# Crop-spraying quadcopter, 16 litres

## Who needs it
Farm contractors who spray small, steep or wet fields where a tractor can't go. One operator carries the drone by pickup, refills it and changes its battery at the field's edge.

## Targets
- Payload: 16 litres of spray liquid (16 kg)
- Mass ready to fly, battery in and tank dry: 22 kg at most
- Hover with a full tank: 4,700 W
- Flight time: 0.16 h on one battery
- Total lift: at least 1.6 times the take-off weight
- Spray rate: at least 5 litres a minute; drop size set from the ground station
- No dripping once spraying stops
- Stowed for transport: within 1,450 x 1,450 mm and 550 mm high
- Landing at 0.5 m/s with a full tank, also with some sideways drift

## Use and surroundings
- Rain, dust and pesticide mist on every surface
- The battery is changed with the full tank in place
- Battery, tank and transport position need no tools
- Damaged parts are replaced at a dealer's bench

## Must fit
- Customers' 44.4 V (12-cell lithium) chargers
- UN 38.3 transport tests for the battery

## Volume and cost
- 3,000 a year
- Works cost: 3,000 US dollars or less, with one battery

## Who makes it
We are a mid-sized drone maker with our own machine shop, sheet-metal work, plastics moulding, electronics line and assembly. Regular suppliers cover castings, forgings, extrusions, composites, hollow plastics, rubber, springs, gears, motors and cells.

## Design

**What the brief asks of the airframe**

Take-off mass is 22 + 16 = 38 kg, so each rotor holds 38 x 9.81 / 4 = 93 N in hover. I size each arm for 1.9 times that, 177 N. The other cases are a full-tank landing at 0.5 m/s, a person lifting the full tank by hand, and spray on everything.

**1. Rotor size follows from flight time**

Four 914 mm propellers sweep 2.62 m². The parts add up to an estimated 23.8 kg dry, so I use 39.8 kg, or 98 N a rotor. Air then passes each disc at √(98 / (2 x 1.2 x 0.656)) = 7.9 m/s. That is 770 W ideal, and about 1.18 kW at 65% overall efficiency: 4.7 kW in all. Twelve 18 Ah cells hold 44.4 x 18 = 799 Wh, or 10.2 minutes. Propellers of 762 mm would need 1.2 times the power and last 8.5 minutes, too short.

**2. The blades fold, the arms don't**

The motors stand on a 1,104 mm square. Fixed propellers would sweep 2,018 mm. With the blades folded back along the arms, the bumpers set the outline, about 1,275 mm. Folding arms would also fit, but would put a hinge where 177 N x 0.68 m = 120 N m bends the rear arm.

The arms are carbon tubes, 40 mm outside with a 1.5 mm wall. At the rear socket's mouth they see 120,000 / 1,683 mm³ = 71 MPa, with higher peaks at the holes for pin screw and antenna leads; a drilled tube must still be proof-loaded at 177 N. Aluminium tubes of that size would add 0.5 kg.

The front arms leave the frame at 54° to the long axis and the rear ones at 36°. A plain 45° cross would put the rear sockets on the tower plates that carry the rear legs.

**3. An extruded frame, for cost**

Two hollow beams, 16 x 70 mm and 508 long, are joined by three cross members. Carbon plates would be lighter, but need more cutting and many spacers. The cost aim decides for extruded aluminium, and mass pays for it.

**4. The tank drops between the beams, the battery stands behind it**

The tank hangs down to 68 mm above the ground, which gives it a low sump. It rests on rubber pads, and two hand-pulled plungers hold it down. The battery stands upright behind it, lifts 21 mm off its plug and draws out backward under the tank's tail. This pack lying under the tank, at the same ground clearance, would add at least its cells' 92 mm to the 493 mm height and break the 550 mm limit.

**5. Direct-drive rotors**

I estimate 4.2 N m in hover at 2,300 rpm; the motor is rated at 4.5. Torque grows with speed squared, so 3,150 rpm needs 7.9 N m against a peak of 8. Two 6002 bearings carry the rotor, and a wave washer preloads them with 50 N.

Each blade pulls on its 8 mm pivot with an estimated 3 kN at full speed. Two 3 mm aluminium plates share it: 1,500 N / 48 mm² = 31 MPa at the pivot hole, before its notch effect. The blades are moulded glass-filled nylon. Their grooved roots see about 3,000 / 190 = 16 MPa there, again without notches; overspeed and fatigue runs, warm and damp, must prove them before release. Carbon blades would be stiffer, but the cost aim rules them out.

**6. Spinning discs and one pump each**

Pressure nozzles tie drop size to flow. A 56 mm toothed disc under each rotor sets it by speed; at 16,000 rpm its rim runs at 47 m/s. Flinging 1.25 litres a minute takes 0.0208 kg/s x 47 m/s x 0.028 m = 0.027 N m of the motor's rated 0.03, before air drag.

One common pump would need a valve for each disc. Four peristaltic pumps meter each disc separately, and their pinched tubes shut off the flow. An estimated 2.45 ml a turn at 600 rpm gives 5.9 litres a minute from the four. Their gear motors give 0.6 N m; the torque to roll the tube flat must be measured.

**7. Current, water and hoses**

Hover takes 4,700 / 44.4 = 106 A, and I allow 275 A at peak, behind a 300 A fuse. Copper bars of 20 x 2 mm carry 2.65 A/mm² in hover. The pins stand on the frame, which is dead without the pack; the pack's live sleeves lie behind its rim.

Two 25 mm² leads run inside the beams to the power board. Each arm holds two 6 mm² leads, signal and atomiser cables and an 8 mm hose. Both boards are potted in trays. Pods and atomiser stems have drains.

**How the pieces are made at 3,000 a year**

- Beams, cross members, stator carriers: aluminium extrusions, so the profile is constant and only holes, windows and seats are machined.
- Arm sockets, motor mounts, bells: die-cast A380 with draft; bores and faces are machined.
- Hub plates: stamped 6061-T6, with reamed holes.
- Tower and nose plates, pump bracket: laser-cut aluminium, with one bend at most.
- Leg brackets, pump cleats, lock blocks, skid rails: standard aluminium sections, sawn and drilled.
- Blades, legs, nose, stems, pump housings and covers, antenna posts: moulded PA6-GF30. The legs are ribbed channels, and grooves thin the blade roots. Bumpers: plain PA6.
- Pod shells, canopy, saddle: moulded PC-ABS; battery case, lid and trays in its V0 grade.
- Atomiser discs, feed caps and dishes, roller carriers: moulded acetal.
- Tank: rotation-moulded HDPE, with rounded corners and a 2.5 mm wall.
- Shafts, spacers, rollers, rail plugs: turned.
- Tank caps: moulded polypropylene; the manifold is sawn from the same plastic and drilled.
- Battery guides: laser-cut acetal. Tank pads: moulded EPDM. Gaskets and cell foams: die-cut. Feed pipes: cut from stainless tube.
- Busbars: laser-cut, bent copper; cell links are sheared.
- Bought: motors, controllers, bearings, carbon tubes, pump motors and tubes, cells, battery manager, connectors, flight controller, radar, camera, antennas, plungers.

**Order of assembly**

1. Fit guides, pads and tank locks to the beams; join the beams with the cross members; add tower plates and arm sockets.
2. Fit the nose plate with its potted boards, radar and flight controller, then nose and camera.
3. Add legs and skids.
4. Build the pumps on their bracket and screw it to the cleats under the beams.
5. Build each motor and pod on its arm, draw the leads through and clamp the arm into its socket.
6. Add antennas, connect the leads, close saddle and canopy.
7. Fit the propellers, balanced as units.
8. Weld up the cells and close the battery. Drop in the tank, let the plungers in and couple its hose, then slide the battery in.

For service, blades and pods come off with screws; a new pump tube also needs new hose clips. The rollers are greased with each new tube.

**Check against the brief**

- 16 litres: the shape holds about that to the brim; to be measured on the first tank.
- 22 kg dry: missed, at an estimated 23.8 kg. Carbon plates for the frame would save about half of the 1.8 kg, and lighter castings and mouldings must save the rest, at a cost still to be worked out; or would the buyer accept 23.8 kg?
- 4,700 W hover: to be tested; the rotors alone are estimated at that, and spraying adds 10 A, about 440 W. Getting down to 22 kg dry would save 4,700 x (1 - (38 / 39.8)^1.5) = 315 W.
- 0.16 h: to be tested. With the tank kept full, 10.2 minutes against 9.6 uses nearly the whole charge and leaves 799 - 752 = 47 Wh to land on. Spraying lightens the drone: if the tank runs dry just as 0.16 h is up, the mean weight is 31.8 kg, hover takes 752 x (31.8 / 39.8)^1.5 = 537 Wh, pumps and discs at most 440 x 0.16 = 70 Wh, and 192 Wh is left. The battery manager warns at 120 Wh, which hovers the drone with a full tank for 1.5 minutes while it lands; the test must show that the pack can still give that. If the tank stays full, the warning comes after (799 - 120) / 4,700 = 0.144 h, short of 0.16. The buyer has to say whether the target means that case; if so, the pack needs 752 + 120 = 872 Wh, or 19.6 Ah cells, before their extra weight.
- Lift of 1.6 times: 4 x 177 / (39.8 x 9.81) = 1.8 by design; to be tested. A nearly empty battery may not reach full speed.
- 5 litres a minute: 5.9 estimated; to be tested with the discs at full speed, where 5.9 litres would take 0.032 N m a disc from motors rated at 0.03. At that disc speed the pumps must be held to 5 litres, about 510 rpm, or the disc motors be stronger.
- Adjustable drops: not shown yet. Each disc motor has a speed line from the spray board, but the ground station's control and the drop size at each speed are still to be worked out and tested.
- No dripping: the tubes shut off, but what is left beyond the pumps is to be tested.
- Stowed size: met, about 1,275 mm square and 493 mm high against 1,450 and 550.
- Landing: to be tested. Sideways drift puts an estimated 135 MPa in the front leg brackets.
- Rain and mist: seals, potting and drains are in place; the PC-ABS covers need soak tests with pesticides, and the rotor bearings, listed as plain 6002, must be ordered sealed.
- No tools: met, as latch, plungers and blades are worked by hand.
- Battery out with the tank full: the pack clears the tank, but only 17 mm is left for fingers between the raised battery handle and the tank's tail; to be tried with gloves. If they don't fit, the tail must be shortened and its volume made up elsewhere.
- 44.4 V chargers: missed for now. The voltage fits, with 12 cells in series, but a lead from the charger to the pack's plug is still to be designed. Which plugs the customers' chargers have, and whether they start without balance wires, has to be found out first.
- UN 38.3: to be tested.
- 3,000 dollars: not costed. Extruded frame, moulded blades and fixed arms serve it; carbon plates in that frame's place would add to it.

Three more weak spots are left to the flight controller and the ground station, and the first is only partly cured. A quadcopter can't stay level after losing a rotor, so the flight controller keeps it inside the field's mapped edge, and as far from the ground station and from roads, paths and yards alongside as it can tumble; that distance has to be worked out and leaves a strip unsprayed along those. Only to take off and land may it come nearer to them, and everyone must stay that far off until the rotors stop. The drone has no separate stop button, and the battery's own button cuts everything, but lies between propellers 190 mm apart. The ground station therefore needs a guarded stop key that disarms the motors by radio, and on the ground a lost link halts the rotors too. The battery manager only warns in flight, so that it never cuts the power in the air; at that warning the flight controller lands by itself. The model that follows has neither the lighter frame, castings and mouldings nor the charging lead nor the ground station with its stop key yet. Release waits for the tumbling distance, for the blades' overspeed and fatigue runs, and for tests of field edge, stop key and self-landing.

design.py (build123d, millimetres) builds the pieces and their assembly, and ends with product, the parts list, where each made piece names the folder of its shop programs. Its other words: bodies: what moves as one, the first standing still; joins: how the copies of a body hold; joints: a tree, each at 0 in the pose drawn; stops: copies that meet at the end of a range; cables: drawn only; order: each copy with the way it comes from, and how far; show: about six seconds of the product at work; limbs: a latch, tab or flap that bends as part of its piece; carries: the load of its use; yearly: how many are made in a year; spec: the ratings, loads, sizes and flows of such a product; drives: what moves each axis; tools: tool points with their payload; balances: it walks, flies, swims or balances. Part 1 of 4:

FILE: design.py
import functools
import math

from build123d import *


def tan(degrees):
    return math.tan(math.radians(degrees))


def polar(radius, degrees):
    return radius * math.cos(math.radians(degrees)), radius * math.sin(math.radians(degrees))


def circle_of(diameter, count, start=45):
    return [polar(diameter / 2, start + k * 360 / count) for k in range(count)]


def both_sides(points):
    """Each point and its mirror image in y."""
    return [(p[0], s * p[1], *p[2:]) for p in points for s in ((1, -1) if p[1] else (1,))]


def closed(half):
    """An outline from its half on +y."""
    return [*half, *((p[0], -p[1], *p[2:]) for p in reversed(half) if p[1])]


def oblong(x0, x1, y0, y1, *radius):
    return [(x0, y0, *radius), (x1, y0, *radius), (x1, y1, *radius), (x0, y1, *radius)]


def angle_section(side, wall):
    """An equal angle with its heel at the origin."""
    return [(0, 0), (side, 0), (side, -wall), (wall, -wall), (wall, -side), (0, -side)]


def side_view(*corners):
    """Facets square to the middle plane, through a chain of corners (x, z)."""
    return tuple(((x, 50, z), (x, -50, z), (x1, 0, z1)) for (x, z), (x1, z1) in zip(corners, corners[1:]))


# Layout: the nose points to +x
ROTOR_XY = 552  # half the side of the motor square
ARM_Z = 255
FRONT_SWEEP, REAR_SWEEP = 54, 36  # arms against the long axis
ARM_D, ARM_WALL = 40, 1.5
DRAFT, CAST_DRAFT = 1, 2
WALL = 2  # moulded covers
CLEAR = {2.5: 2.9, 3: 3.4, 4: 4.5, 5: 5.5, 6: 6.6}  # ISO 273 medium clearance holes
PITCH = {2.5: 0.45, 3: 0.5, 4: 0.7, 5: 0.8, 6: 1, 8: 1.25}
PILOT_D, BOSS_D = 2.4, 6.6  # for 2.9 tapping screws

# Tank, 16 litres. Faceted bodies are (facets of the left side, edge radius).
TANK_WALL = 2.5
TANK_SEAT_Z, SUMP_FRONT, SUMP_Y, SUMP_LEAN = 295, -10, 56, 3.4
TANK_DOME = ([(-190, 58, 40), (-92, 148, 50), (76, 153, 70), (184, 121, 60), (239, 74, 24)], [(-182, 34, 24), (-92, 56, 50), (40, 56, 70), (104, 48, 60), (134, 32, 16)],
             [(368, 0, 12, -0.55), (374, 0, 4.8, -0.4), (382, 0, 0.6, -0.1), (391, 0.005, 0, 0.1), (400, 0.05, 0, 0.3), (409, 0.12, 0, 0.35), (418, 0.215, 0, 0.4),
              (427, 0.33, 0, 0.5), (436, 0.475, 0, 0.55), (444, 0.635, 0, 0.6), (451, 0.81, 0, 0.65), (454, 0.9, 0, 0.7), (457, 1, 0, 0.7)])
TANK_SHOULDER = 384
TANK_WAIST = (*side_view((-82, 420), (-82, 322), (-58, TANK_SEAT_Z), (78, TANK_SEAT_Z), (196, 375), (196, 420), (-82, 420)),
              ((-82, 141, 384), (75, 146, 384), (75, 149, 295)), ((75, 146, 384), (75, 149, 295), (184, 113, 384)), ((170, 119, 295), (170, 117, 384), (196, 100, 384))), 10
TANK_KEEL = (*side_view((-108, 420), (-108, 299), (196, 299), (230, 318), (230, 420), (-108, 420)), ((-108, 92, 300), (190, 92, 300), (190, 92, 380)), ((196, 92, 300), (230, 62, 300), (230, 62, 380))), 10
TANK_BELLY = (*side_view((-104, 340), (-104, 216), (126, 224), (126, 340), (-104, 340)), ((-104, 77, 190), (124, 77, 190), (124, 77, 340))), 10
TANK_SUMP = (*side_view((-99, 250), (-96, 68), (SUMP_FRONT, 68), (SUMP_FRONT, 250), (-99, 250)), ((-96, SUMP_Y, 68), (-12, SUMP_Y, 68), (-8, SUMP_Y + 100 * tan(SUMP_LEAN), 168))), 12
TANK_PLINTH = (*side_view((-183, 420), (-183, 461), (19, 461), (31, 420), (-183, 420)), ((-183, 22, 461), (-158, 46, 461), (-158, 52, 420)), ((-158, 46, 461), (-158, 52, 420), (19, 28, 461))), 8
HANDLE_PATH, HANDLE_W, HANDLE_H, HANDLE_BEND = ((-4, 440), (-4, 485), (100, 485), (142, 436)), 28, 16, 14
HANDLE_FEET, FOOT_FLARE = ((oblong(-11.7, 3.7, -13.7, 13.7, 6.5), 467), (oblong(108.5, 127.5, -13.7, 13.7, 8.5), 464)), 28  # outline and height of each foot's top
TANK_BLEND, TANK_COVE = 1.5, closed([(-107.8, 91.8, 10), (-81.8, 91.8, 2), (-81.8, 138, 10), (-40, 138, 10), (160, 108, 10), (170, 91.6, 4), (196, 91.6, 10), (227, 64, 10)])
TANK_SCALLOPS, SCALLOP_R, SCALLOP_H, SCALLOP_Y = (-22, 22), 11, 6, 80  # they sit on the humps of the pads
SUMP_FLUTES, FLUTE_Z, TANK_DIMPLE, HANDLE_WELL = (-50, -30), (76, 186), (50, 150, 322), (62, 120, 6)  # well: x, radius, depth
LOCK_X, LOCK_Z, LOCK_POCKET = -34, 208, (10, 9)  # a pin enters each side of the sump: diameter and depth of its pocket
NECKS = {"filler": (-138, 80), "vent": (-50, 56)}  # x, thread diameter
NECK_ROOT, NECK_FOOT, NECK_TOP, NECK_LIP = 430, 461, 486, 10
NECK_PITCH, THREAD_START, THREAD_H, THREAD_PLAY, THREAD_CREST, THREAD_FLANK = 6, -13.5, 2.5, 0.5, 1.4, 20  # one and a half turns
THREAD_GRIP = THREAD_H - THREAD_PLAY
CAP_GROOVE, CAP_RELIEF = 2.8, (0.8, 9)  # the relief behind the thread holds the gasket: depth, width
CAP_THREAD_START = THREAD_START - 2 * NECK_PITCH + (CAP_GROOVE - THREAD_CREST) / 2
CAP_H, CAP_WALL, GASKET_T, GASKET_SQUEEZE, CAP_DIPS = 24, 3, 2, 1, {"filler": (40, 1.5), "vent": (26, 5)}  # dips: diameter, depth
OUTLET_Z, OUTLET_Y, OUTLET_D = 94, 28, 20  # valve on the right, level sensor on the left

# Canopy, nose and saddle
CANOPY = (*side_view((150, 180), (150, 387), (259, 387), (345, 359), (402, 324), (432, 297), (436, 180), (150, 180)),
          ((240, 80, 388), (220, 148, 333), (340, 156, 299)), ((345, 88, 355), (340, 156, 299), (428, 82, 299)),
          ((340, 156, 299), (428, 82, 299), (344, 159, 180)), ((220, 148, 333), (340, 156, 299), (344, 159, 180))), 8
CANOPY_HEM = [(140, 412), (220, 329), (290, 307), (299, 268), (320, 226), (334, 222), (346, 293), (460, 289)]  # lower edge seen from the side
CANOPY_BACK = [(130, 136), (186, 121), (242, 74), (242, 44), (249, 38), (249, 14), (242, 12)]  # rear edge seen from above: round the tank, with a tab between two notches
NOSE_BACK, NOSE_CHIN, NOSE_LEAN, NOSE_RIM, NOSE_FLOOR = 274, 418, 4.6, 290, 211
NOSE = (*side_view((240, 310), (240, NOSE_FLOOR), (NOSE_CHIN, NOSE_FLOOR), (NOSE_CHIN + (310 - NOSE_FLOOR) * tan(NOSE_LEAN), 310), (240, 310)),
        ((274, 112, 290), (302, 148, 290), (302, 132, 211)),
        ((302, 148, 290), (338, 149, 290), (302, 132, 211)), ((338, 149, 290), (424, 76, 290), (418, 60, 211))), 10
NOSE_PANEL = oblong(-36, 36, 12, 84, 6)
CAMERA_AT, CAMERA_D, CAMERA_L = (46, 24), 10, 18  # on the nose's front face
CANOPY_SCREWS = both_sides([(322, 108, 324), (380, 62, 319)])
NOSE_SCREWS = both_sides([(290, 78), (396, 22)])
SADDLE_WING = (*side_view((52, 270), (184, 363), (217, 326), (220, 270), (52, 270)), ((80, 151, 290), (214, 146, 326), (80, 152, 270)),
               ((84, 150, 294), (214, 146, 326), (184, 121, 363)), ((60, 97, 270), (220, 97, 270), (184, 100, 363))), 4
SADDLE_PLAN = closed([(130, 106), (208, 106), (226, 94), (272, 94)])
SADDLE_LIP, SADDLE_SCREWS = 10, both_sides([(150, 87), (234, 87)])

# Landing gear. Outlines are (x, z, corner radius); depths are (distance from the middle, z).
# The ribs run in a zigzag, so that the open channels don't twist
SKID_Y, SKID_Z, SKID_D, SKID_WALL, FOOT_D = 215, 13.5, 20, 1.5, 27
SKID_ENDS = -350, 256
RAIL_PLUG_D, RAIL_PLUG_L = 16.7, 76  # they keep the bolts from crushing the tube
LEG_LEAN, LEG_PROUD, LEG_WALL, LEG_RIB, LEG_EDGE = 23, 14, 3.5, 2.6, 2.5
LEG_SEAT = 5  # under a bolt's head
LEG_SOLE = [(SKID_Y, -40), (SKID_Y, SKID_Z + SKID_D / 2), (SKID_Y - 14, SKID_Z + SKID_D / 2 + 0.7)]  # the whole channel stands on the rail
LEGS = {
    "front": dict(
        side=[(128, 217, 4), (266, 217, 14), (292, 168, 60), (321, 102, 30), (260, 18, 3), (226, 18, 3), (290, 104, 40), (250, 166, 60), (205, 190, 60), (128, 202, 4)],
        back=[*LEG_SOLE, (160, 105), (119, 176), (119, 260)],
        foot=(178, 264), rail_bolts=(190, 214), bolts=[(196, 204), (256, 204), (256, 185)],
        ribs=[(222, 216), (226, 181), (256, 185), (294, 158), (273, 135), (312, 118), (290, 97), (295, 68), (262, 62), (274, 38)]),
    "rear": dict(
        side=[(-176, 306, 5), (-212, 306, 8), (-262, 232, 80), (-312, 132, 80), (-362, 58, 22), (-352, 18, 3), (-324, 18, 3), (-335, 54, 16), (-282, 130, 80), (-224, 208, 50), (-176, 236, 8)],
        back=[*LEG_SOLE, (150, 130), (98, 214), (98, 350)],
        foot=(-358, -272), rail_bolts=(-308, -284), bolts=[(-190, 285), (-209, 285), (-226, 225)],
        ribs=[(-226, 225), (-268, 218), (-252, 172), (-296, 162), (-289, 122), (-321, 117), (-317, 82), (-347, 78), (-336, 50)]),
}
ANGLE_SIDE, ANGLE_WALL = 40, 4  # pump cleats: angle 40 x 40 x 4
LEG_BRACKET_WALL, LEG_BRACKET_X, LEG_BRACKET_SCREWS = 6, (184, 268), (206, 234)  # angle 40 x 40 x 6
ANGLE_SECTION, LEG_BRACKET_SECTION = angle_section(ANGLE_SIDE, ANGLE_WALL), angle_section(ANGLE_SIDE, LEG_BRACKET_WALL)

# Propeller, 36 x 11.5 inch nominal. Blade rows: radius, leading edge, trailing edge, thickness, blade angle, rise.
PIVOT_R, PIVOT_D, ROOT_D, ROOT_T, ROOT_SKIN, ROOT_END = 35, 8, 30, 10, 4, 13  # the root carries 3 kN at full speed
ROOT_GROOVES, GROOVE_W, GROOVE_END = ((-9.4, 9.4, 9.2), (7, 3.4, 2)), 2.2, 44  # hairpins under root and neck: start, half width, radius
BLADE_ROWS = [(42, 13.4, -13.4, 9.6, 0, 0), (52, 14.6, -15, 9.4, 2, 0), (66, 19, -23, 7.9, 8, 0.2), (84, 24, -38, 6.1, 14, 1.4), (108, 28, -51, 5.4, 18, 4), (145, 30, -53, 5.2, 17, 6.4),
              (200, 30, -49, 4.8, 13, 7), (265, 28, -43, 4.2, 10, 6.5), (330, 26, -36, 3.6, 8, 6), (395, 22.5, -28.5, 3, 7, 5.5), (445, 19, -22, 2.4, 6, 5)]
TIP_ROWS = [BLADE_ROWS[-1], (449, 18.4, -21.2, 2.4, 6, 4.4), (453, 16.6, -19.6, 2.5, 6, 2.6), (457, 12, -16, 2.7, 6, -0.6)]  # the tip turns down
BLADE_EDGE = 0.9  # land at leading and trailing edge
BLADE_CAMBER = 0.045  # height of the aerofoil's mean line over its chord
BLADE_NECK = 52, 108  # between these radii the oval neck becomes an aerofoil
HUB_T, HUB_GAP, HUB_WAIST, HUB_END, HUB_PCD, HUB_SPACER_D, HUB_SPACER_BORE, SPIGOT_D = 3, 14, 42, 24, 30, 38, 22, 18
BLADE_WASHER, PIVOT_WASHER = (8.4, 16, 1.6), (6.4, 12, 1.6)
HUB_DOWEL, HUB_DOWELS = (4, 20), circle_of(HUB_PCD, 2, 90)
FOLD = 180 - math.degrees(math.asin((HUB_SPACER_D + ROOT_D) / 2 / PIVOT_R))  # the neck meets the hub spacer; the blades are stowed at 90

# Arm sockets, on motor mount and frame: the mouth points to -x
SOCKET_OD, SOCKET_BORE, SOCKET_WAY, SOCKET_LEAD = 46.5, 40.1, 34, 0.6
SLIT, LUG_X, LUG_Y, LUG_Z, PINCH_Z, PIN_SEAT = 3.4, 13, 10, -32, -27, 26
POD_MOUTH, POD_FLOOR, POD_CLAMP = -86, -32, -41

# Motor pod: origin on the rotor axis at the height of the arm, x outward. Profiles are (radius, z, corner radius).
POD_R, POD_FLAT, COLLAR_D, COLLAR_END = 61.5, 56.5, 52, -88
POD_UPPER = [(POD_R, 0), (60.9, 21, 6), (50.2, 31, 5), (49, 66)]
POD_LOWER = [(POD_R, 0), (60.8, -24, 10), (33, -54, 5)]
POD_BOTTOM = POD_LOWER[-1][1]
POD_SCREWS = circle_of(111, 4)
POD_DRAINS, POD_DRAIN_D = [polar(44, a + s) for a in (0, 90, 270) for s in (-32, -16, 0, 16, 32)], 9.5  # they also let the cooling air in
BUMPER = [(24, 59, 16), (42, 57.5, 15.4), (60, 51.5, 14.2), (76, 40, 12.2), (84, 28, 9.6)]  # x, half width, half height
BUMPER_LUG = 8
HOOD_D, HOOD_TOP, HOOD_WALL, EAR_T, EAR_W = 62, 26, 3, 3.5, 9
MOTOR_SCREWS, HOOD_VENT = circle_of(48, 4), oblong(19.6, 26.6, -8.5, 8.5, 3)
ESC_PLAN, ESC_H, ESC_SCREWS = oblong(-8, 38, -34, 34, 8), 20, both_sides([(26, 26)])

# Rotor motor: 83 x 28 outrunner, 36 slots, 40 poles, on two 6002 bearings
BEARING, INNER_RING_D, LOWER_SEAT_D, UPPER_SEAT_D = (15, 32, 9), 20.4, 31.98, 32.02  # 32 N7 holds the lower ring; the upper one slides in 32 G7
CARRIER_D, CARRIER_WAY, CARRIER_TOP, UPPER_SEAT = 63, 26, 68, 59
PRELOAD_H = 1.6  # the wave washer, 3 high when free, lifts the upper outer ring with 50 N through the balls of both bearings
BEARING_SPACER = 15.2, 19, UPPER_SEAT - HOOD_TOP - BEARING[2]  # between the inner rings
CARRIER_POCKET = 19.5, 27.5, 27  # inner and outer radius, half angle
STATOR_D, STATOR_BORE, STATOR_Z, STACK, COIL_END, SLOTS = 83, 60, 36, 28, 4, 36
RING_D, RING_T, RING_Z, MAGNET_T, AIR_GAP, POLES = 92, 1.9, (34, 75), 2.2, 0.4, 40
GLUE_GAP, RING_GRIP = 0.06, 0.09  # on the diameter; the magnet ring is pressed in with a retaining compound for 180 C, which holds it when the bell is hot
BELL_D, BELL_RIM, BELL_TOP, BELL_T, BELL_HUB_D, BELL_BOSS_Z = 98, 68, 82, 3, 25, 74.5
BELL_VENTS, BELL_VENT = 6, (24, 42, 23)  # inner and outer radius, half angle: the cooling air leaves here, and two take the pivot nuts
BELL_HUB_Z, SHAFT_END = UPPER_SEAT + BEARING[2], HOOD_TOP + 0.4  # the shaft stops short, so that the retainer clamps the inner rings
JOURNAL_D, BELL_SEAT_D, SHAFT_HEAD_D, SHAFT_TAP = 15, 15.02, SPIGOT_D - 0.05, 14  # js5 for the bearings, press fit in the bell, pilot of the hub
BLADE_Z = BELL_TOP + HUB_T + BLADE_WASHER[2] + ROOT_T / 2

# Atomiser
STEM_D, STEM_FLANGE_D, STEM_END, STEM_T, STEM_SCREWS = 31, 58, -112, 2.5, circle_of(47, 3, 0)
SPINNER_D, SPINNER_L, SPINNER_SCREWS = 22, 32, circle_of(14, 2, 90)
STEM_DRAIN, STEM_DRAINS = 4, (135, 225)  # square notches at the stem's foot, to each side of the feed pipe
FEED_X, FEED_D, FEED_SEAT_D, FEED_Z, FEED_CAP_D, FEED_CAP_END = -20, 6, 5.92, (-117, -36), 53, -121
FEED_BOSS, FEED_COLLAR, UNION_Z = (-116, -110), (7.4, 1), (-51.5, -15.5)  # the pipe's end is flared under the cap
DISC_D, DISC_TEETH, DISC_RIBS, DISC_Z, DISC_T, DISC_HUB_Z, DISC_FLAT = 56, 36, 12, -125.5, 1.6, -119.5, 1
DISC_HUB_D, DISH_D, DISH_MOUTH, DISH_Z, DISH_T, DISH_BEAD = 8, 50, 10.8, -118.4, 1.4, 0.4

BEAM_Y, BEAM_W, BEAM_H, BEAM_FLANGE, BEAM_WEB, BEAM_X = 87, 16, 70, 10, 1.8, (-236, 272)
BEAM_IN, BEAM_OUT, BEAM_TOP, BEAM_BOTTOM = BEAM_Y - BEAM_W / 2, BEAM_Y + BEAM_W / 2, ARM_Z + BEAM_H / 2, ARM_Z - BEAM_H / 2
BOLT_ROWS = (BEAM_H - BEAM_FLANGE) / 2, (BEAM_FLANGE - BEAM_H) / 2
WINDOW_H, WINDOW_R, TRIM_T = 38, 8, 0.8
OUTER_WINDOWS, INNER_WINDOWS = [(46, 108), (197, 243)], [(-134, -84), (142, 236)]  # cable ways
CROSS_X, CROSS_WEB, CROSS_HOLES, CROSS_HOLE_D = (-143, 135, 266), 3, (-54, 0, 54), 25
TOWER = [(-236, BEAM_BOTTOM, 3), (-50, BEAM_BOTTOM, 6), (-50, BEAM_TOP, 3), (-64, BEAM_TOP, 3), (-91, 321, 8), (-206, 318, 8), (-236, 276, 8)]
TOWER_T, TOWER_SCREWS, TOWER_VENTS, TOWER_VENT = 3, (-72,), [(x, 276) for x in (-128, -116, -104)], (4, 56)
PLATE_T = 2
PLATE_Z = BEAM_BOTTOM - PLATE_T
PLATE_PLAN = closed([(128, BEAM_OUT, 3), (270, BEAM_OUT, 3), (276, 87, 3), (298, 87, 8), (346, 48, 8), (388, 48, 8), (405, 30, 8)])
PLATE_SCREW_X, PLATE_WAYS, GROMMET = 150, both_sides([(190, 54), (236, 56)]), (16, 12)
ROOT_FLANGE_T, ROOT_DRAIN_D, ROOT_COLLAR = 5.5, 12, (50, 8)
HOSE_BUSH = [(4.4, 5.5), (6.5, 5.5), (6.8, 0), (8, 0), (8, -1.5, 0.6), (4.4, -1.5)]
ROOTS = {  # arm sockets: distances along the arm from the beam's face, and half the spacing of the bolts
    "front": dict(sweep=FRONT_SWEEP, mouth=-88, floor=-30, drain=-22, clamp=-76, bolts=26),
    "rear": dict(sweep=REAR_SWEEP, mouth=-100, floor=-40, drain=-30, clamp=-88, bolts=36),
}
for root in ROOTS.values():
    root["span"] = (ROTOR_XY - BEAM_OUT) / math.sin(math.radians(root["sweep"]))  # from the beam to the rotor axis
ROOTS["front"]["x"] = ROTOR_XY - (ROTOR_XY - BEAM_OUT) / tan(FRONT_SWEEP)
ROOTS["rear"]["x"] = (ROTOR_XY - BEAM_OUT) / tan(REAR_SWEEP) - ROTOR_XY
PUMP_BRACKET_SCREWS = 76, 94
BEAM_SIDE_TAPS = [*(x for x, z in LEGS["rear"]["bolts"]), *TOWER_SCREWS, *(r["x"] + s * r["bolts"] for r in ROOTS.values() for s in (-1, 1))]
LOCK_BLOCK, LOCK_FACE, LOCK_SCREWS = (44, 12, 25), 92, (LOCK_X - 15, LOCK_X + 15)
PLUNGER_D, PLUNGER_PITCH, PLUNGER_THREAD, PLUNGER_PIN, PLUNGER_TRAVEL, PLUNGER_HEX, PLUNGER_KNOB = 16, 1.5, 26, 8, 8, (19, 8), (31, 29)
BEAM_EDGE_TAPS = [*LOCK_SCREWS, *PUMP_BRACKET_SCREWS, PLATE_SCREW_X, *LEG_BRACKET_SCREWS]
TANK_PAD_L, TANK_PAD_LIP = 140, (1.6, 16)  # the lip fills the gap between beam and tank

# Antenna posts on the rear arms
POST_AT, POST_L, POST_D, POST_H, POST_WALL, POST_GAP, POST_EAR, POST_BOLT_Y = 503, 38, 32, 48, 3, 0.5, 5, 28.5
GNSS, RADIO, ANTENNA_STUD = (27, 52), (16, 54), 8

# Peristaltic pumps: z runs from the bracket back to the cover, y up
PUMP_X, PUMP_Z, PUMP_YS = 60, 148, (-27.5, 27.5, 82.5, -82.5)  # in the order of the rotors that they feed
TRACK_R, PUMP_WALL, PUMP_TOP, PUMP_FLOOR, PUMP_DEEP = 24, 3, 30, 3, 28
PUMP_SCREWS, PUMP_MOTOR_SCREWS = [(21, -21), (-21, -21), (0, 26.5)], circle_of(28, 2)
PUMP_TUBE_D, PUMP_TUBE_WALL, TUBE_PLANE, INLET_LEG, OUTLET_LEG = 11.2, 2.4, 15.5, 42, 35
PUMP_BORE = PUMP_TUBE_D - 2 * PUMP_TUBE_WALL  # 2.45 ml a turn: 5.9 litres a minute from the four pumps
PINCH_GAP = 4  # a roller squeezes the tube's two walls by a sixth, which spreads it to 17 wide
TUBE_R = TRACK_R - PUMP_TUBE_D / 2
ROLLER_D, ROLLER_L, ROLLER_PIN = 12, 18.5, (5, 24)
ROLLERS = circle_of(2 * (TRACK_R - PINCH_GAP) - ROLLER_D, 3, 0)
SPIDER_Z, SPIDER_T, SPIDER_HUB_D = 3.5, 2.5, 13
GEAR_MOTOR_D, GEAR_MOTOR_L, GEAR_PILOT_D, GEAR_SHAFT = 36, 55, 22, (8, 3, 24)  # shaft: diameter, flat, end
BRACKET_T, BRACKET_Y, BRACKET_LOW, BRACKET_END = 2.5, 108, 124, 84
CLEAT_ROWS, BRACKET_TOP, BRACKET_FLANGE_Y = (187, 203), 212, 76
MANIFOLD_Z, MANIFOLD, GALLERY_D, PORT = PUMP_Z + INLET_LEG + 14, (30, 156, 20), 12, 10  # the fittings are welded into plain sockets
INLETS = [y - math.copysign(TUBE_R, y) for y in PUMP_YS]
OUTLETS = [y + math.copysign(TUBE_R, y) for y in PUMP_YS]
TANK_BARB = [(7.9, -9), (8.5, -5), (7.9, -5)]  # behind the grommet, on valve and level sensor
MANIFOLD_SCREWS = [(y, MANIFOLD_Z + 5) for y in (-48, 48)]
ELBOW_RISE, HOSE_D, BARB_H, TAIL_L, TAIL_D, TAIL_BORE = 6, 8, 0.6, 24, 10, 7.5
CLIP = PUMP_TUBE_D - 0.6, PUMP_TUBE_D + 0.6, 4  # crimped into the tube

# Battery: 12 cells in series, 44.4 V, 18 Ah. It is lifted off its plug and drawn out backward, under the tank's tail.
CASE_X, CASE_Y, CASE_LOW, CASE_DRAFT, RIM_T, SEAL_T = (-262, -160), 74.5, 83, 0.6, 2.5, 1
CASE_MID, LID_Z, LID_SEAT = sum(CASE_X) / 2, BEAM_TOP + RIM_T, BEAM_TOP + RIM_T + SEAL_T
RIM_Y, SEAL_W = 82, 3
LID_PLAN = closed([(-272, RIM_Y, 10), (-213, RIM_Y, 4), (-203, CASE_Y, 4), (-150, CASE_Y, 8), (-150, 42, 4), (-113, 38, 6)])
LID_LOW, LID_HIGH, LID_HUMP = 303, 320, oblong(-216, -116, -35, 35, 8)
LID_SCREWS = both_sides([(-266, 56), (-156, 56)])
GRIP_Y, GRIP_D, GRIP_H, GRIP_BEND, GRIP_PIN, GRIP_FOOT, GRIP_FOOT_Y = 52, 8, 44, 12, 5, 10, 42.7
BUTTON_X, BUTTON_D, BUTTON_SEAL, BUTTON_SEAL_Z = -201, 12, (10, 1.5), 317
BREATHER_AT, BREATHER_HOLE, BREATHER_D, BREATHER_T = (-154, 27), 5, 8, 2  # the sealed pack breathes downward through its rim
CELL, CELLS, FOAM_T, CUSHION_T, COVER_T, BMS = (92, 10.5, 196), 12, 3, 9, 1, (50, 60, 20)  # the cushions let the stack swell by 10
CELL_TOP = CASE_LOW + WALL + FOAM_T + CELL[2]
DECK_Z = CELL_TOP + FOAM_T + COVER_T
BATTERY_LIFT, GUIDE_PLAY = 20, 0.3
RAIL_X, RAIL_W, RAIL_H, RAIL_FOOT, KEY_X = -237, 4, 4.2, 204, -198  # a long rail and a short key on each side of the case
GUIDE_END, GUIDE_T, GUIDE_SCREWS = -177, 4, [(-226, 225), (-190, 225)]
LATCH_X, LATCH_W, LATCH_ROOT, LATCH_TOP, LATCH_BARB, LATCH_STROKE = KEY_X + RAIL_W / 2 + 1, 5.5, 240, 322, 4, 4.5  # it opens with 6 N, at 1% strain
TAB_ROWS, TAB_WINDOW = (CASE_MID + 22, CASE_MID - 22), 22
BUS_W, BUS_T, BUS_Y, TAB_T, TAB_H = 20, 2, 42, 0.5, 2.5  # links and busbars are as wide as the cells' tabs
FUSE, FUSE_BLADE, FUSE_PITCH = (19, 29, 11), (16, 68, 1.5), 50.8  # MEGA bolt-down fuse with M6 holes
FUSE_AT = TAB_ROWS[1], FUSE_PITCH / 2 - BUS_Y
FUSE_IN, MANAGER_PLUS, MANAGER_MINUS = (TAB_ROWS[1], -BUS_Y), (TAB_ROWS[1], FUSE_PITCH - BUS_Y), (TAB_ROWS[0], BUS_Y)
BUS_SCREWS, BUS_WASHER, BUS_RELIEF_D = [FUSE_IN, MANAGER_PLUS, MANAGER_MINUS], (6.4, 10, 1), 12  # the lid is relieved over each head
PLUG_X, PLUG_PINS, PLUG_SCREWS = -126, ((-14, 7), (-3.5, 2), (3.5, 2), (14, 7)), both_sides([(-126, 26)])  # pins: y, diameter
PLUG_PIN_L, PLUG_SLEEVE_L = 18, 15  # the pins stand on the frame, and the battery's live contacts are sleeves
SOCKET_SCREWS = [(-26, 268), (26, 268)]

# Boards and avionics
BOARD_T, BOARD_Z, SOCKET_H = 2, PLATE_Z + 10, 6
POWER_Y = 43
POWER_BOARD, POWER_POSTS = oblong(146, 254, -POWER_Y, POWER_Y, 3), both_sides([(151, 8), (249, 38), (186, 38)])
MAIN_PAD, AUX_PLUG, PILOT_PLUG = (180, 14), (242, 0), (242, -18)
TERMINAL, LUG_T, LUG_L, BOOT_WALL, BOOT_GRIP = (13, 10), 3, 28, 1.5, 0.35  # terminal: side, height
ARM_PLUG_X, ARM_PLUG_PITCH, ARM_HEADER, ARM_PLUG, ARM_PLUG_Z = (212, 160), 9, (24, 16, 17.5), (20, 10, 10, 16), 10.5  # plug: width, height, length inside and outside
MAIN_PIN_D, ARM_PIN_D = 7, 3.5
ARM_PINS = [[(x + s * lead * ARM_PLUG_PITCH / 2, s * (POWER_Y - ARM_HEADER[1] + 5)) for lead in (-1, 1)] for x in ARM_PLUG_X for s in (-1, 1)]
SPRAY_BOARD, SPRAY_POSTS = oblong(277, 327, -66, 66, 3), both_sides([(282, 61), (322, 55)])
SPRAY_PLUGS = {"supply": (290, 0), "link": (316, 0), "level": (320, 38), "pump": [(293, y) for y in (-37, 37, 51, -51)], "atomiser": [(293, -22), (293, 22), (310, 52), (310, -52)]}
TRAY_WALL, TRAY_FLOOR, TRAY_RIM, TRAY_BOSS_D, POTTING_TOP = 1.6, -5, 6, 7, 5  # each board is potted in a tray; heights from its underside
PILOT_BOX, PILOT_H, DAMPER, DAMPERS = oblong(334, 388, -31, 31, 5), 26, 8, both_sides([(342, 39), (378, 39)])
RADAR, RADAR_H, RADAR_EAR, RADAR_SCREWS = oblong(178, 248, -28, 28, 8), 16, 4, [(172, 0), (254, 0)]

# Standard parts: head diameter, head height, key; nuts: across flats, height, height with the nylon ring
CAP_HEADS = {3: (5.5, 3, 2.5), 4: (7, 4, 3), 5: (8.5, 5, 4)}  # ISO 4762
BUTTON_HEADS = {2.5: (4.7, 1.3, 1.5), 3: (5.7, 1.65, 2), 4: (7.6, 2.2, 2.5), 5: (9.5, 2.75, 3), 6: (10.5, 3.3, 4)}  # ISO 7380
NUTS = {"ISO10511 M3": (3, 5.5, 2.4, 4), "ISO10511 M4": (4, 7, 3.2, 5), "ISO7040 M5": (5, 8, 4.7, 6.2), "ISO7040 M6": (6, 10, 5.2, 7), "ISO4035 M8": (8, 13, 4, 0)}
PIVOT_L, PIVOT_THREAD = 2 * HUB_T + HUB_GAP, 11  # ISO 7379, 8 x 20
WAVE_WASHER = 26.4, 31.6, 0.4
CLINCH = {4: (5.4, 7.9, 2), 5: (6.4, 8.7, 2), 6: (8.7, 11, 4)}  # shank, body and height
RETAINER = 6.4, 18, 1.6  # ISO 7093, M6

# The four rotors: name, corner, heading of the arm, angle of the propeller as it stands, sense of rotation
CORNERS = [("front right", (1, -1), -FRONT_SWEEP, -50, 1), ("front left", (1, 1), FRONT_SWEEP, 58, -1),
           ("rear left", (-1, 1), 180 - REAR_SWEEP, -60, 1), ("rear right", (-1, -1), REAR_SWEEP - 180, -62, -1)]


def outline(points):
    """A face with these corners; a third number rounds that corner."""
    with BuildSketch() as face:
        turn = sum(p[0] * q[1] - q[0] * p[1] for p, q in zip(points, [*points[1:], points[0]]))
        Polygon(*[p[:2] for p in (points if turn > 0 else points[::-1])], align=None)
        for x, y, radius in (p for p in points if len(p) > 2):
            fillet(face.vertices().sort_by_distance((x, y, 0))[0], radius)
    return face.sketch


def inset(points, by):
    """The corners of an outline whose sides are moved inward."""
    corners = [Vector(*p[:2]) for p in points]
    hand = math.copysign(1, sum(p.cross(q).Z for p, q in zip(corners, corners[1:] + corners[:1])))
    out = []
    for k, p in enumerate(corners):
        a, b = (p - corners[k - 1]).normalized(), (corners[(k + 1) % len(corners)] - p).normalized()
        q = p + Vector(-a.Y - b.Y, a.X + b.X) * (hand * by / (1 + a.dot(b)))
        out.append((q.X, q.Y, *(max(r - by * math.copysign(1, hand * a.cross(b).Z), 0.5) for r in points[k][2:])))
    return out


def turned(profile, at=Plane.XY):
    """A solid of revolution about z through the corners (radius, z)."""
    with BuildPart() as part:
        with BuildSketch(Plane.XZ):
            add(outline(profile))
        revolve(axis=Axis.Z)
    return part.part.moved(at.location)


def peg(diameter, root, tip, draft=DRAFT, at=Plane.XY):
    """A round boss or core pin along z that narrows from root to tip."""
    return turned([(0, root), (diameter / 2, root), (diameter / 2 - abs(tip - root) * tan(draft), tip), (0, tip)], at)


def rod(diameter, start, end, at=Plane.XY):
    return peg(diameter, start, end, 0, at)


def slab(points, root, tip, draft=0, at=Plane.XY):
    """An outline drawn out along z from root to tip, narrowing by its draft."""
    with BuildPart() as part:
        with BuildSketch(Plane.XY.offset(root)):
            add(outline(points))
        if draft:
            with BuildSketch(Plane.XY.offset(tip)):
                add(outline(inset(points, abs(tip - root) * tan(draft))))
            loft(ruled=True)
        else:
            extrude(amount=tip - root)
    return part.part.moved(at.location)


@functools.cache
def faceted(facets, radius, wall=0, y_inside=0):
    """A body of flat facets, each through three points, with round edges; with a wall, its inside."""
    if not y_inside:  # it lies on both sides of the middle
        facets += tuple(tuple((x, -y, z) for x, y, z in facet) for facet in facets if facet[0][1] != -facet[1][1])
    middle = sum((Vector(p) for facet in facets for p in facet), Vector()) / (3 * len(facets))
    middle.Y = y_inside
    with BuildPart() as part:
        with Locations(middle):
            Box(900, 900, 900)
        for a, b, c in ((Vector(p) for p in facet) for facet in facets):
            inward = (b - a).cross(c - a).normalized()
            inward *= math.copysign(1, inward.dot(middle - a))
            split(bisect_by=Plane(a + inward * radius, z_dir=inward))
    return part.part.solid().offset_3d(None, radius - wall, kind=Kind.ARC)


def lofted(low, high, levels, wall=0):
    """A smooth body through level outlines (z, share of the way from the low plan to the high one, margin, drop of the inside in walls)."""
    with BuildPart() as part:
        for z, share, margin, drop in levels:
            plan = [tuple(a + (b - a) * share for a, b in zip(p, q)) for p, q in zip(low, high)]
            with BuildSketch(Plane.XY.offset(z - drop * wall)):
                add(outline(inset(closed(plan), margin + wall)))
        loft()
        if wall:
            split(bisect_by=Plane.XY.offset(levels[0][0] + wall))
            split(bisect_by=Plane.XY.offset(levels[-1][0] - wall), keep=Keep.BOTTOM)
    return part.part


ALONG_X = Plane.YZ  # sketches in (y, z)
ACROSS = Plane.XZ  # sketches in (x, z); its normal is -y, toward the right side


def thread_ridge(crest, root, z, width=THREAD_CREST, halves=3):
    """So many half turns of a right-hand thread, between two radii, from that height up."""
    half = width / 2
    foot = half + abs(crest - root) * tan(THREAD_FLANK)
    with BuildPart() as ridge:
        with BuildLine() as path:
            Helix(NECK_PITCH, NECK_PITCH / 2, crest, (0, 0, z))
        with BuildSketch(Plane.XZ):
            add(outline([(root, z - foot), (crest, z - half), (crest, z + half), (root, z + foot)]))
        sweep(path=path.wire(), is_frenet=True)
    return [Pos(0, 0, k * NECK_PITCH / 2) * Rot(0, 0, 180 * k - 90) * ridge.part for k in range(halves)]


def threaded_neck(r, wall):
    """A neck, or with a wall its inside."""
    core = r - THREAD_H
    with BuildPart() as neck:
        if wall:
            add(turned([(0, NECK_ROOT), (core, NECK_ROOT), (core, NECK_FOOT - 1.55 * wall), (core - wall, NECK_FOOT - 0.5 * wall), (core - wall, NECK_TOP - wall, wall), (0, NECK_TOP - wall)]))
        else:
            add(turned([(0, NECK_ROOT), (core, NECK_ROOT), (core, NECK_TOP, 2), (0, NECK_TOP)]))
            add(thread_ridge(r, core - 0.3, NECK_TOP + THREAD_START))
    return neck.part


def blended(first, second, radius):
    with BuildPart() as both:
        add(first)
        add(second)
        fillet(both.edges(Select.NEW), radius)
    return both.part


def sump_side(x, z):
    """A place on the sump's left face: z points out of it, and y down along it."""
    return Plane((x, SUMP_Y + (z - 68) * tan(SUMP_LEAN), z), x_dir=AHEAD, z_dir=(0, 1, -tan(SUMP_LEAN)))


def tank_dents(wall):
    """What is sunk into the tank's left half; with a wall, as it shows inside."""
    def pin(radius, start, end, corner, at, draft=DRAFT):
        return turned([(0, start - wall), (radius + wall, start - wall, corner + wall), (radius + wall + (end - start) * tan(draft), end + wall, corner + wall), (0, end + wall)], at)

    bore, deep = LOCK_POCKET
    pocket = sump_side(LOCK_X, LOCK_Z + (bore - PLUNGER_PIN) / 2 - 0.3).origin
    return [*(pin(SCALLOP_R, SCALLOP_Y, 165, 3, Plane((x, 0, TANK_SEAT_Z + SCALLOP_H - SCALLOP_R), x_dir=DOWN, z_dir=LEFT)) for x in TANK_SCALLOPS),
            *(pin(8, 0, FLUTE_Z[1] - FLUTE_Z[0], 7.9, Plane(side.offset(6).origin, x_dir=side.z_dir, z_dir=-side.y_dir), 0) for side in (sump_side(x, FLUTE_Z[0]) for x in SUMP_FLUTES)),
            pin(3.5, -4, 8, 3, Plane(TANK_DIMPLE, z_dir=LEFT)), pin(bore / 2, -deep, 1.2, 1, Plane(pocket, z_dir=LEFT)),
            peg(bore + 4 + 3.2 * wall, 1, -1.5 - 1.4 * wall, 45, Plane(pocket, z_dir=LEFT))]


@functools.cache
def tank_form(wall):
    """The tank's outside, or with a wall its inside."""
    waist, keel, belly, sump = (faceted(*body, wall).split(Plane.XY.offset(TANK_SHOULDER), Keep.BOTTOM) for body in (TANK_WAIST, TANK_KEEL, TANK_BELLY, TANK_SUMP))
    blend = TANK_BLEND + wall
    with BuildPart() as form:
        add(blended(blended(waist, keel, blend), blended(belly, sump, blend), blend))
        add(faceted(*TANK_PLINTH, wall))
        with BuildLine(ACROSS) as path:
            FilletPolyline(*HANDLE_PATH, radius=HANDLE_BEND)
        with BuildSketch(Plane((HANDLE_PATH[0][0], 0, HANDLE_PATH[0][1]))):
            RectangleRounded(HANDLE_H - 2 * wall, HANDLE_W - 2 * wall, 6.5 - wall)
        sweep(path=path.wire())
        for x, d in NECKS.values():
            with Locations((x, 0)):
                add(threaded_neck(d / 2, wall))
        add([slab(inset(foot, 1.1 * wall), z, z - 13, -FOOT_FLARE) for foot, z in HANDLE_FEET])
        if wall:  # the wall rounds off over the corner under the tail
            under = TANK_DOME[2][0][0]
            add(slab(inset(TANK_COVE, wall), under + 0.3 * wall, under + wall + 0.5, -45))
        add(lofted(*TANK_DOME, wall))
        add([side for dent in tank_dents(wall) for side in (dent, dent.mirror(ACROSS))], mode=Mode.SUBTRACT)
        x, r, deep = HANDLE_WELL
        well = Plane((x, 0, TANK_DOME[2][-1][0] - deep + r), x_dir=UP, z_dir=LEFT)
        with BuildPart(mode=Mode.SUBTRACT):  # room for the fingers under the handle
            add(turned([(0, -90), (r + wall + 1.6, -90), (r + wall, 0), (r + wall + 1.6, 90), (0, 90)], well))
            split(bisect_by=Plane.XY.offset(TANK_DOME[2][-1][0] + 0.5 - wall), keep=Keep.BOTTOM)
    return form.part


def make_tank():
    with BuildPart() as tank:
        add(tank_form(0))
        add(tank_form(TANK_WALL), mode=Mode.SUBTRACT)
        for x, d in NECKS.values():
            with Locations((x, 0)):
                add(rod(d - 2 * NECK_LIP, NECK_TOP - 5, NECK_TOP), mode=Mode.SUBTRACT)
        with Locations((SUMP_FRONT, OUTLET_Y, OUTLET_Z), (SUMP_FRONT, -OUTLET_Y, OUTLET_Z)):
            add(rod(OUTLET_D, -5, 0, ALONG_X), mode=Mode.SUBTRACT)
    return tank.part


def cap_moulding(neck):
    """A cap with grip ribs and a sunken middle; origin on the neck's top."""
    r, top, (dip, deep) = NECKS[neck][1] / 2, GASKET_T + CAP_WALL, CAP_DIPS[neck]
    crest = r - THREAD_GRIP
    with BuildPart() as part:
        add(turned([(0, GASKET_T), (crest - 0.2, GASKET_T), (crest + 0.1, top - CAP_H + 2), (r + 1, top - CAP_H), (r + CAP_WALL + 0.4, top - CAP_H), (r + CAP_WALL, top, 3), (0, top)]))
        with PolarLocations(r + CAP_WALL, 16):
            add(peg(4, top - CAP_H, top - 4, 2))
        add(peg(dip + 4, GASKET_T, GASKET_T - deep, 20))
        add(peg(dip, top, top - deep, 20), mode=Mode.SUBTRACT)
        if neck == "vent":
            Hole(3)
    return part.part


def cap(neck):
    r = NECKS[neck][1] / 2
    with BuildPart() as part:
        add(cap_moulding(neck))
        add(turned(oblong(r - NECK_LIP, r + CAP_RELIEF[0], GASKET_T - CAP_RELIEF[1], GASKET_T)), mode=Mode.SUBTRACT)
        add(thread_ridge(r + THREAD_PLAY, r - THREAD_H, CAP_THREAD_START, CAP_GROOVE, 7), mode=Mode.SUBTRACT)
    return part.part


def make_filler_cap():
    return cap("filler")


def make_vent_cap():
    return cap("vent")


def make_vent_plug():
    with BuildPart() as plug:
        add(turned([(1.7, -6), (2.6, -6), (3.7, -3), (3.3, -3), (3.3, 0), (6, 0), (6, 3, 1), (1.7, 3)]))
    return plug.part


def gasket(neck):
    """Closed-cell polyethylene foam, drawn at its free size: it is a press fit in the cap, and the neck squeezes it by a third."""
    d = NECKS[neck][1]
    return ring(d - 2 * NECK_LIP, d + 2 * CAP_RELIEF[0] + 0.4, GASKET_T + GASKET_SQUEEZE)


def make_filler_gasket():
    return gasket("filler")


def make_vent_gasket():
    return gasket("vent")


def below_hem(lift=0.0):
    return slab([(x, z + lift) for x, z in CANOPY_HEM] + [(CANOPY_HEM[-1][0], 150), (CANOPY_HEM[0][0], 150)], -220, 220, at=ACROSS)


def make_canopy():
    with BuildPart() as room:
        add(faceted(*CANOPY, WALL))
        with Locations(*CANOPY_SCREWS):
            add(peg(BOSS_D, 0, 30, -DRAFT), mode=Mode.SUBTRACT)
    with BuildPart() as canopy:
        add(faceted(*CANOPY))
        add(below_hem(), mode=Mode.SUBTRACT)
        add(room.part, mode=Mode.SUBTRACT)
        add(slab(closed(CANOPY_BACK), 300, 420), mode=Mode.SUBTRACT)
        with Locations(*CANOPY_SCREWS):
            add(rod(PILOT_D, 0, 15), mode=Mode.SUBTRACT)
    return canopy.part


NOSE_FACE = Plane((NOSE_CHIN, 0, NOSE_FLOOR), x_dir=(0, 1, 0), z_dir=(1, 0, -tan(NOSE_LEAN)))

def nose_moulding():
    with BuildPart() as nose:
        add(faceted(*NOSE))
        add(slab(NOSE_PANEL, -1, 0.8, 30, NOSE_FACE))
        add(faceted(*NOSE, WALL), mode=Mode.SUBTRACT)
        split(bisect_by=Plane.XY.offset(NOSE_RIM), keep=Keep.BOTTOM)
        split(bisect_by=ALONG_X.offset(NOSE_BACK))
        for x, y, z in CANOPY_SCREWS:  # wells for the canopy's screws
            with Locations((x, y)):
                add(peg(18, NOSE_FLOOR + 1, z))
                add([peg(14.4, NOSE_FLOOR, z - 2.5), rod(CLEAR[3], z - 2.5, z)], mode=Mode.SUBTRACT)
        with Locations(*NOSE_SCREWS):  # dimples that bear on the nose plate
            add(peg(15, NOSE_FLOOR + 1, PLATE_Z, 5))
            add(peg(11, NOSE_FLOOR, PLATE_Z - WALL, 5), mode=Mode.SUBTRACT)
            add(rod(CLEAR[4], NOSE_FLOOR, PLATE_Z), mode=Mode.SUBTRACT)
    return nose.part


def make_nose():
    with BuildPart() as nose:
        add(nose_moulding())
        with Locations(NOSE_FACE), Locations(CAMERA_AT):
            Hole(CAMERA_D / 2 + 0.1, 2 * WALL)
    return nose.part


def make_saddle():
    """The lid of the centre bay, with the two dark wings between tank and canopy."""
    with BuildPart() as saddle:
        add(slab(SADDLE_PLAN, BEAM_TOP, BEAM_TOP + WALL))
        x, y = max(SADDLE_PLAN)
        add(slab(oblong(x - WALL - 0.5, x - 0.5, 0.5 - y, y - 0.5), BEAM_TOP, BEAM_TOP + SADDLE_LIP, DRAFT))  # spills run off to the sides, not into the nose
        for wall, mode in ((0, Mode.ADD), (WALL, Mode.SUBTRACT)):
            wing = faceted(*SADDLE_WING, wall, 115)
            add([wing, wing.mirror(ACROSS)], mode=mode)
        split(bisect_by=Plane.XY.offset(BEAM_TOP))
        with Locations(*SADDLE_SCREWS):
            add(rod(CLEAR[5], BEAM_TOP, BEAM_TOP + WALL), mode=Mode.SUBTRACT)
    return saddle.part


def leg_shape(side, wall, deep=54):
    """The strut's outside, or with a wall its hollow: drawn from its leaning face toward the middle."""
    lean = math.radians(LEG_LEAN)
    steps = ((wall, wall + 0.5), (deep, wall + 0.5 - (deep - wall) * tan(DRAFT))) if wall else ((0, LEG_EDGE), (LEG_EDGE, 0.5), (deep, 0.5 - (deep - LEG_EDGE) * tan(DRAFT)))
    with BuildPart() as shape:
        for depth, margin in steps:
            face = Plane((0, depth - SKID_Y - LEG_PROUD, SKID_Z), x_dir=(1, 0, 0), z_dir=(0, -math.cos(lean), math.sin(lean)))
            with BuildSketch(face):
                add(outline(inset([(x, (z - SKID_Z) / math.cos(lean), r) for x, z, r in side], margin)))
        loft(ruled=True)
    return shape.part


def behind_leg(which):
    back = LEGS[which]["back"]
    return slab([(-y, z) for y, z in back] + [(0, back[-1][1]), (0, back[0][1])], -450, 450, at=ALONG_X)


def leg(which):
    """A right leg: a ribbed channel, open toward the middle, that stands on the skid rail and holds it in a half-round foot."""
    size = LEGS[which]
    pad, rail = size["back"][-1][0], Plane((0, -SKID_Y, SKID_Z), x_dir=(0, 1, 0), z_dir=(1, 0, 0))
    start, end = size["foot"]
    foot = turned([(0, start - 1), (FOOT_D / 2, start + 1, 3), (FOOT_D / 2, end - 1, 3), (0, end + 1)], rail)
    floor = slab(oblong(start - 20, end + 20, SKID_Z, FOOT_D + 0.3), SKID_Y + LEG_PROUD, SKID_Y - 20, 0.6, ACROSS)
    heel, toe = LEGS["rear"]["foot"][0] + LEG_WALL, LEGS["front"]["foot"][1] - LEG_WALL
    with BuildPart() as hollow:
        add(leg_shape(size["side"], LEG_WALL))
        add([foot, floor], mode=Mode.SUBTRACT)
        for (x, z), (x1, z1) in zip(size["ribs"], size["ribs"][1:]):
            face = SKID_Y + LEG_PROUD - (min(z, z1) - SKID_Z) * tan(LEG_LEAN)
            with Locations(Location((x, 0, z), (0, math.degrees(math.atan2(z - z1, x1 - x)), 0))):
                add(slab(oblong(0, math.hypot(x1 - x, z1 - z), -LEG_RIB / 2, LEG_RIB / 2), face, face - 65, 0.6, ACROSS), mode=Mode.SUBTRACT)
        with Locations(*[(x, 0, z) for x, z in size["bolts"]]):
            add(peg(17, pad + 50, pad - 5, at=ACROSS), mode=Mode.SUBTRACT)
    with BuildPart() as strut:
        add(leg_shape(size["side"], 0))
        add(foot)
        add(hollow.part, mode=Mode.SUBTRACT)
        add(behind_leg(which), mode=Mode.SUBTRACT)
        add(turned([(0, heel), (SKID_D / 2, heel + 1.5), (SKID_D / 2, toe - 1.5), (0, toe)], rail), mode=Mode.SUBTRACT)
        with Locations(*[(x, 0, z) for x, z in size["bolts"]]):
            add(peg(10.5, pad + LEG_SEAT, pad + 50, -DRAFT, ACROSS), mode=Mode.SUBTRACT)
            add(rod(CLEAR[5], pad, pad + LEG_SEAT, ACROSS), mode=Mode.SUBTRACT)
        with Locations(*[(x, -SKID_Y, SKID_Z) for x in size["rail_bolts"]]):
            add(peg(11, SKID_D / 2 + 1, FOOT_D / 2 + 0.5, 10, ACROSS))
            add(rod(CLEAR[4], 0, FOOT_D, ACROSS), mode=Mode.SUBTRACT)
    return strut.part


def mirrored(piece):
    with BuildPart() as other:
        add(piece)
        mirror(about=ACROSS, mode=Mode.REPLACE)
    return other.part


@functools.cache
def make_front_right_leg():
    return leg("front")


def make_front_left_leg():
    return mirrored(make_front_right_leg())


@functools.cache
def make_rear_right_leg():
    return leg("rear")


def make_rear_left_leg():
    return mirrored(make_rear_right_leg())


def make_skid_rail():
    with BuildPart() as rail:
        with BuildSketch(ALONG_X.offset(SKID_ENDS[0])):
            Circle(SKID_D / 2)
            Circle(SKID_D / 2 - SKID_WALL, mode=Mode.SUBTRACT)
        extrude(amount=SKID_ENDS[1] - SKID_ENDS[0])
        with BuildSketch(ACROSS):
            with Locations(*[(x, 0) for size in LEGS.values() for x in size["rail_bolts"]]):
                Circle(CLEAR[4] / 2)
        extrude(amount=SKID_D, both=True, mode=Mode.SUBTRACT)
    return rail.part


def rail_plug_holes():
    return [x - SKID_ENDS[0] for x in LEGS["rear"]["rail_bolts"]]


def make_rail_plug():
    r = RAIL_PLUG_D / 2
    with BuildPart() as plug:
        add(turned([(0, 0), (r, 0), (r, RAIL_PLUG_L - 1), (r - 1, RAIL_PLUG_L), (0, RAIL_PLUG_L)]))
        with Locations(*[(0, 0, z) for z in rail_plug_holes()]):
            add(rod(CLEAR[4], -SKID_D, SKID_D, ACROSS), mode=Mode.SUBTRACT)
    return plug.part


def make_right_leg_bracket():
    """Its heel lies on the x axis: one flange runs in under the beam, the other down behind the leg."""
    with BuildPart() as bracket:
        add(slab(LEG_BRACKET_SECTION, *LEG_BRACKET_X, at=ALONG_X))
        with Locations(*[(x, LEGS["front"]["back"][-1][0] - BEAM_Y) for x in LEG_BRACKET_SCREWS]):
            Hole(CLEAR[5] / 2, LEG_BRACKET_WALL)
        with Locations(*[(x, 0, z - PLATE_Z) for x, z in LEGS["front"]["bolts"]]):
            add(rod(CLEAR[5], -LEG_BRACKET_WALL, 0, ACROSS), mode=Mode.SUBTRACT)
    return bracket.part


def make_left_leg_bracket():
    return mirrored(make_right_leg_bracket())


def blade_section(row):
    """The upper and lower points of an aerofoil, from the leading edge back."""
    radius, lead, trail, thick, angle, rise = row
    oval = min(max((BLADE_NECK[1] - radius) / (BLADE_NECK[1] - BLADE_NECK[0]), 0), 1)
    upper, lower = [], []
    for u in (0, 0.04, 0.14, 0.32, 0.55, 0.8, 1):
        y = lead + (trail - lead) * u
        half = BLADE_EDGE / 2 + (thick - BLADE_EDGE) * math.sqrt(u) * (oval * math.sqrt(1 - u) + (1 - oval) * 1.3 * (1 - u))
        middle = rise + y * tan(angle) + 4 * BLADE_CAMBER * (1 - oval) * (lead - trail) * u * (1 - u)
        upper.append((radius - PIVOT_R, y, middle + half))
        lower.append((radius - PIVOT_R, y, middle - half))
    return upper, lower


def blade_wing(rows):
    with BuildPart() as wing:
        sections = []
        for upper, lower in map(blade_section, rows):
            sides = [Edge.make_spline([Vector(p) for p in side], parameters=[0, 0.08, 0.2, 0.37, 0.58, 0.81, 1]) for side in (upper, lower)]
            sections.append(Face(Wire([sides[0], Edge.make_line(upper[-1], lower[-1]), sides[1], Edge.make_line(lower[0], upper[0])])))
        loft(sections)
    return wing.part


@functools.cache
def make_anticlockwise_blade():
    r = ROOT_D / 2
    root = [(-r, -r, r - 0.5), (ROOT_END, -r, 1), (ROOT_END, r, 1), (-r, r, r - 0.5)]
    with BuildPart() as blade:
        add([blade_wing(BLADE_ROWS), blade_wing(TIP_ROWS)])
        for way in (1, -1):  # the root, drafted both ways
            add(slab(root, 0, way * ROOT_T / 2, DRAFT))
        with BuildPart(mode=Mode.SUBTRACT):  # narrow grooves along the pull leave straps of the full height round the pivot
            for turn in ROOT_GROOVES:
                for way, mode in ((1, Mode.ADD), (-1, Mode.SUBTRACT)):
                    add(slab(inset(closed([turn, (2 * GROOVE_END, turn[1])]), -way * GROOVE_W / 2), -ROOT_T / 2 - 1, ROOT_T / 2 - ROOT_SKIN, way * DRAFT), mode=mode)
            split(bisect_by=Plane((GROOVE_END, 0, 0), z_dir=(-0.2, 0.3, -1)))  # they run out with the twist
        Hole(PIVOT_D / 2 + 0.1)
    return blade.part


def make_clockwise_blade():
    return mirrored(make_anticlockwise_blade())


def hub_plate_outline():
    with BuildSketch() as plate:
        SlotCenterToCenter(2 * PIVOT_R, HUB_END)
        Circle(HUB_WAIST / 2)
        fillet(plate.vertices().filter_by(lambda v: 5 < abs(v.X) < HUB_WAIST / 2 and abs(v.Y) > 1), 12)
    return plate.sketch


def make_hub_plate():
    with BuildPart() as plate:
        extrude(hub_plate_outline(), HUB_T)
        Hole(SPIGOT_D / 2)
        with Locations(*HUB_DOWELS):
            Hole(HUB_DOWEL[0] / 2 + 0.025)
        with Locations(*circle_of(HUB_PCD, 4)):
            Hole(CLEAR[4] / 2)
        with Locations(*circle_of(2 * PIVOT_R, 2, 0)):
            Hole(PIVOT_D / 2 + 0.025)
    return plate.part


def make_hub_spacer():
    with BuildPart() as spacer:
        with BuildSketch():
            Circle(HUB_SPACER_D / 2)
            Circle(HUB_SPACER_BORE / 2, mode=Mode.SUBTRACT)
        extrude(amount=HUB_GAP)
        with Locations(*HUB_DOWELS):
            Hole(HUB_DOWEL[0] / 2 - 0.01)
        with Locations(*circle_of(HUB_PCD, 4)):
            Hole(CLEAR[4] / 2)
    return spacer.part


def socket_outside(mouth, root, clamp):
    """A socket's tube with the lugs of its pinch screw below and the boss of its pin screw above."""
    with BuildPart() as socket:
        add(rod(SOCKET_OD, mouth, root, ALONG_X))
        add(slab(oblong(clamp - LUG_X / 2, clamp + LUG_X / 2, -LUG_Y, LUG_Y, 1.5), LUG_Z, -18, -1.5))
        with Locations((clamp, 0)):
            add(peg(10.5, PIN_SEAT, 19, -3))
    return socket.part


def socket_core(mouth, floor, root):
    """What the die's slide leaves: the cable way and the bore with its stock."""
    r = SOCKET_BORE / 2 - 0.4
    return turned([(0, mouth), (r, mouth), (r - (floor - mouth) * tan(DRAFT), floor - 0.4), (SOCKET_WAY / 2, floor - 0.4),
                   (SOCKET_WAY / 2 - (root - floor) * tan(DRAFT), root), (0, root)], ALONG_X)


def socket_slit(mouth, end):
    return slab(oblong(mouth - 2, end, -SLIT / 2, SLIT / 2), -14, LUG_Z - 1, -CAST_DRAFT)


def socket_cuts(mouth, floor, clamp):
    """The bore with its lead-in, the pinch screw's holes and the pin screw's thread."""
    r = SOCKET_BORE / 2
    pinch = Plane((clamp, 0, PINCH_Z), z_dir=(0, 1, 0))
    return [turned([(0, mouth), (r + SOCKET_LEAD, mouth), (r, mouth + SOCKET_LEAD), (r, floor), (0, floor)], ALONG_X),
            rod(CLEAR[4], 0, LUG_Y + 2, pinch), rod(4, -LUG_Y - 2, 0, pinch), rod(5, 18, PIN_SEAT, Plane((clamp, 0, 0)))]


def mount_casting(stock=0.0):
    with BuildPart() as room:
        add(turned([(0, -34), (HOOD_D / 2 - HOOD_WALL + 34 * tan(CAST_DRAFT), -34), (HOOD_D / 2 - HOOD_WALL - 22 * tan(CAST_DRAFT), HOOD_TOP - 4), (0, HOOD_TOP - 4)]))
        with Locations(*MOTOR_SCREWS):
            add(peg(10.5, HOOD_TOP - 4, HOOD_TOP - 9, 3), mode=Mode.SUBTRACT)
    with BuildPart() as mount:
        add(slab(oblong(20, POD_R + 2, -BUMPER_LUG / 2, BUMPER_LUG / 2), 0, BUMPER_LUG, CAST_DRAFT))
        add(pod_shape(1), mode=Mode.INTERSECT)
        add(peg(HOOD_D, 0, HOOD_TOP + stock, CAST_DRAFT))
        add(socket_outside(POD_MOUTH, -10, POD_CLAMP))
        with PolarLocations(0, 4, 45):
            add(slab(oblong(20, POD_R - WALL - 0.8, -EAR_W / 2, EAR_W / 2, 2), 0, EAR_T, 3))
        with Locations(*ESC_SCREWS):
            add(peg(7.5, 0, 6, 3))
        add(room.part, mode=Mode.SUBTRACT)
        add([socket_core(POD_MOUTH, POD_FLOOR, -16), socket_slit(POD_MOUTH, -20), peg(24, HOOD_TOP - 5, HOOD_TOP + 1, 4)], mode=Mode.SUBTRACT)
        with PolarLocations(0, 4):  # the cooling air's way up into the stator carrier
            add(slab(HOOD_VENT, HOOD_TOP - 5, HOOD_TOP + 1, 4), mode=Mode.SUBTRACT)
    return mount.part


def make_motor_mount():
    with BuildPart() as mount:
        add(mount_casting())
        add(socket_cuts(POD_MOUTH, POD_FLOOR, POD_CLAMP), mode=Mode.SUBTRACT)
        for places, d, low, high in ((MOTOR_SCREWS, 5, HOOD_TOP - 9, HOOD_TOP), (ESC_SCREWS, 3, 0, 6), (POD_SCREWS, CLEAR[3], 0, EAR_T)):
            with Locations(*places):
                add(rod(d, low, high), mode=Mode.SUBTRACT)
        with Locations((0, 0, BUMPER_LUG / 2)):
            add([rod(3, POD_R - 9, POD_R, ALONG_X), rod(2.5, POD_R - 11, POD_R, ALONG_X)], mode=Mode.SUBTRACT)
    return mount.part


def sector(inner, outer, half):
    """An air passage between two radii, so many degrees to each side of x."""
    with BuildSketch() as passage:
        Circle(outer)
        Circle(inner, mode=Mode.SUBTRACT)
        add(outline([(0, 0), polar(2 * outer, -half), polar(2 * outer, half)]), mode=Mode.INTERSECT)
        fillet(passage.vertices().filter_by(lambda v: abs(v.Y) > 1), 2)
    return passage.sketch


def carrier_pockets():
    """The four air passages of the stator carrier's section."""
    with BuildSketch() as pockets:
        with PolarLocations(0, 4):
            add(sector(*CARRIER_POCKET))
    return pockets.sketch
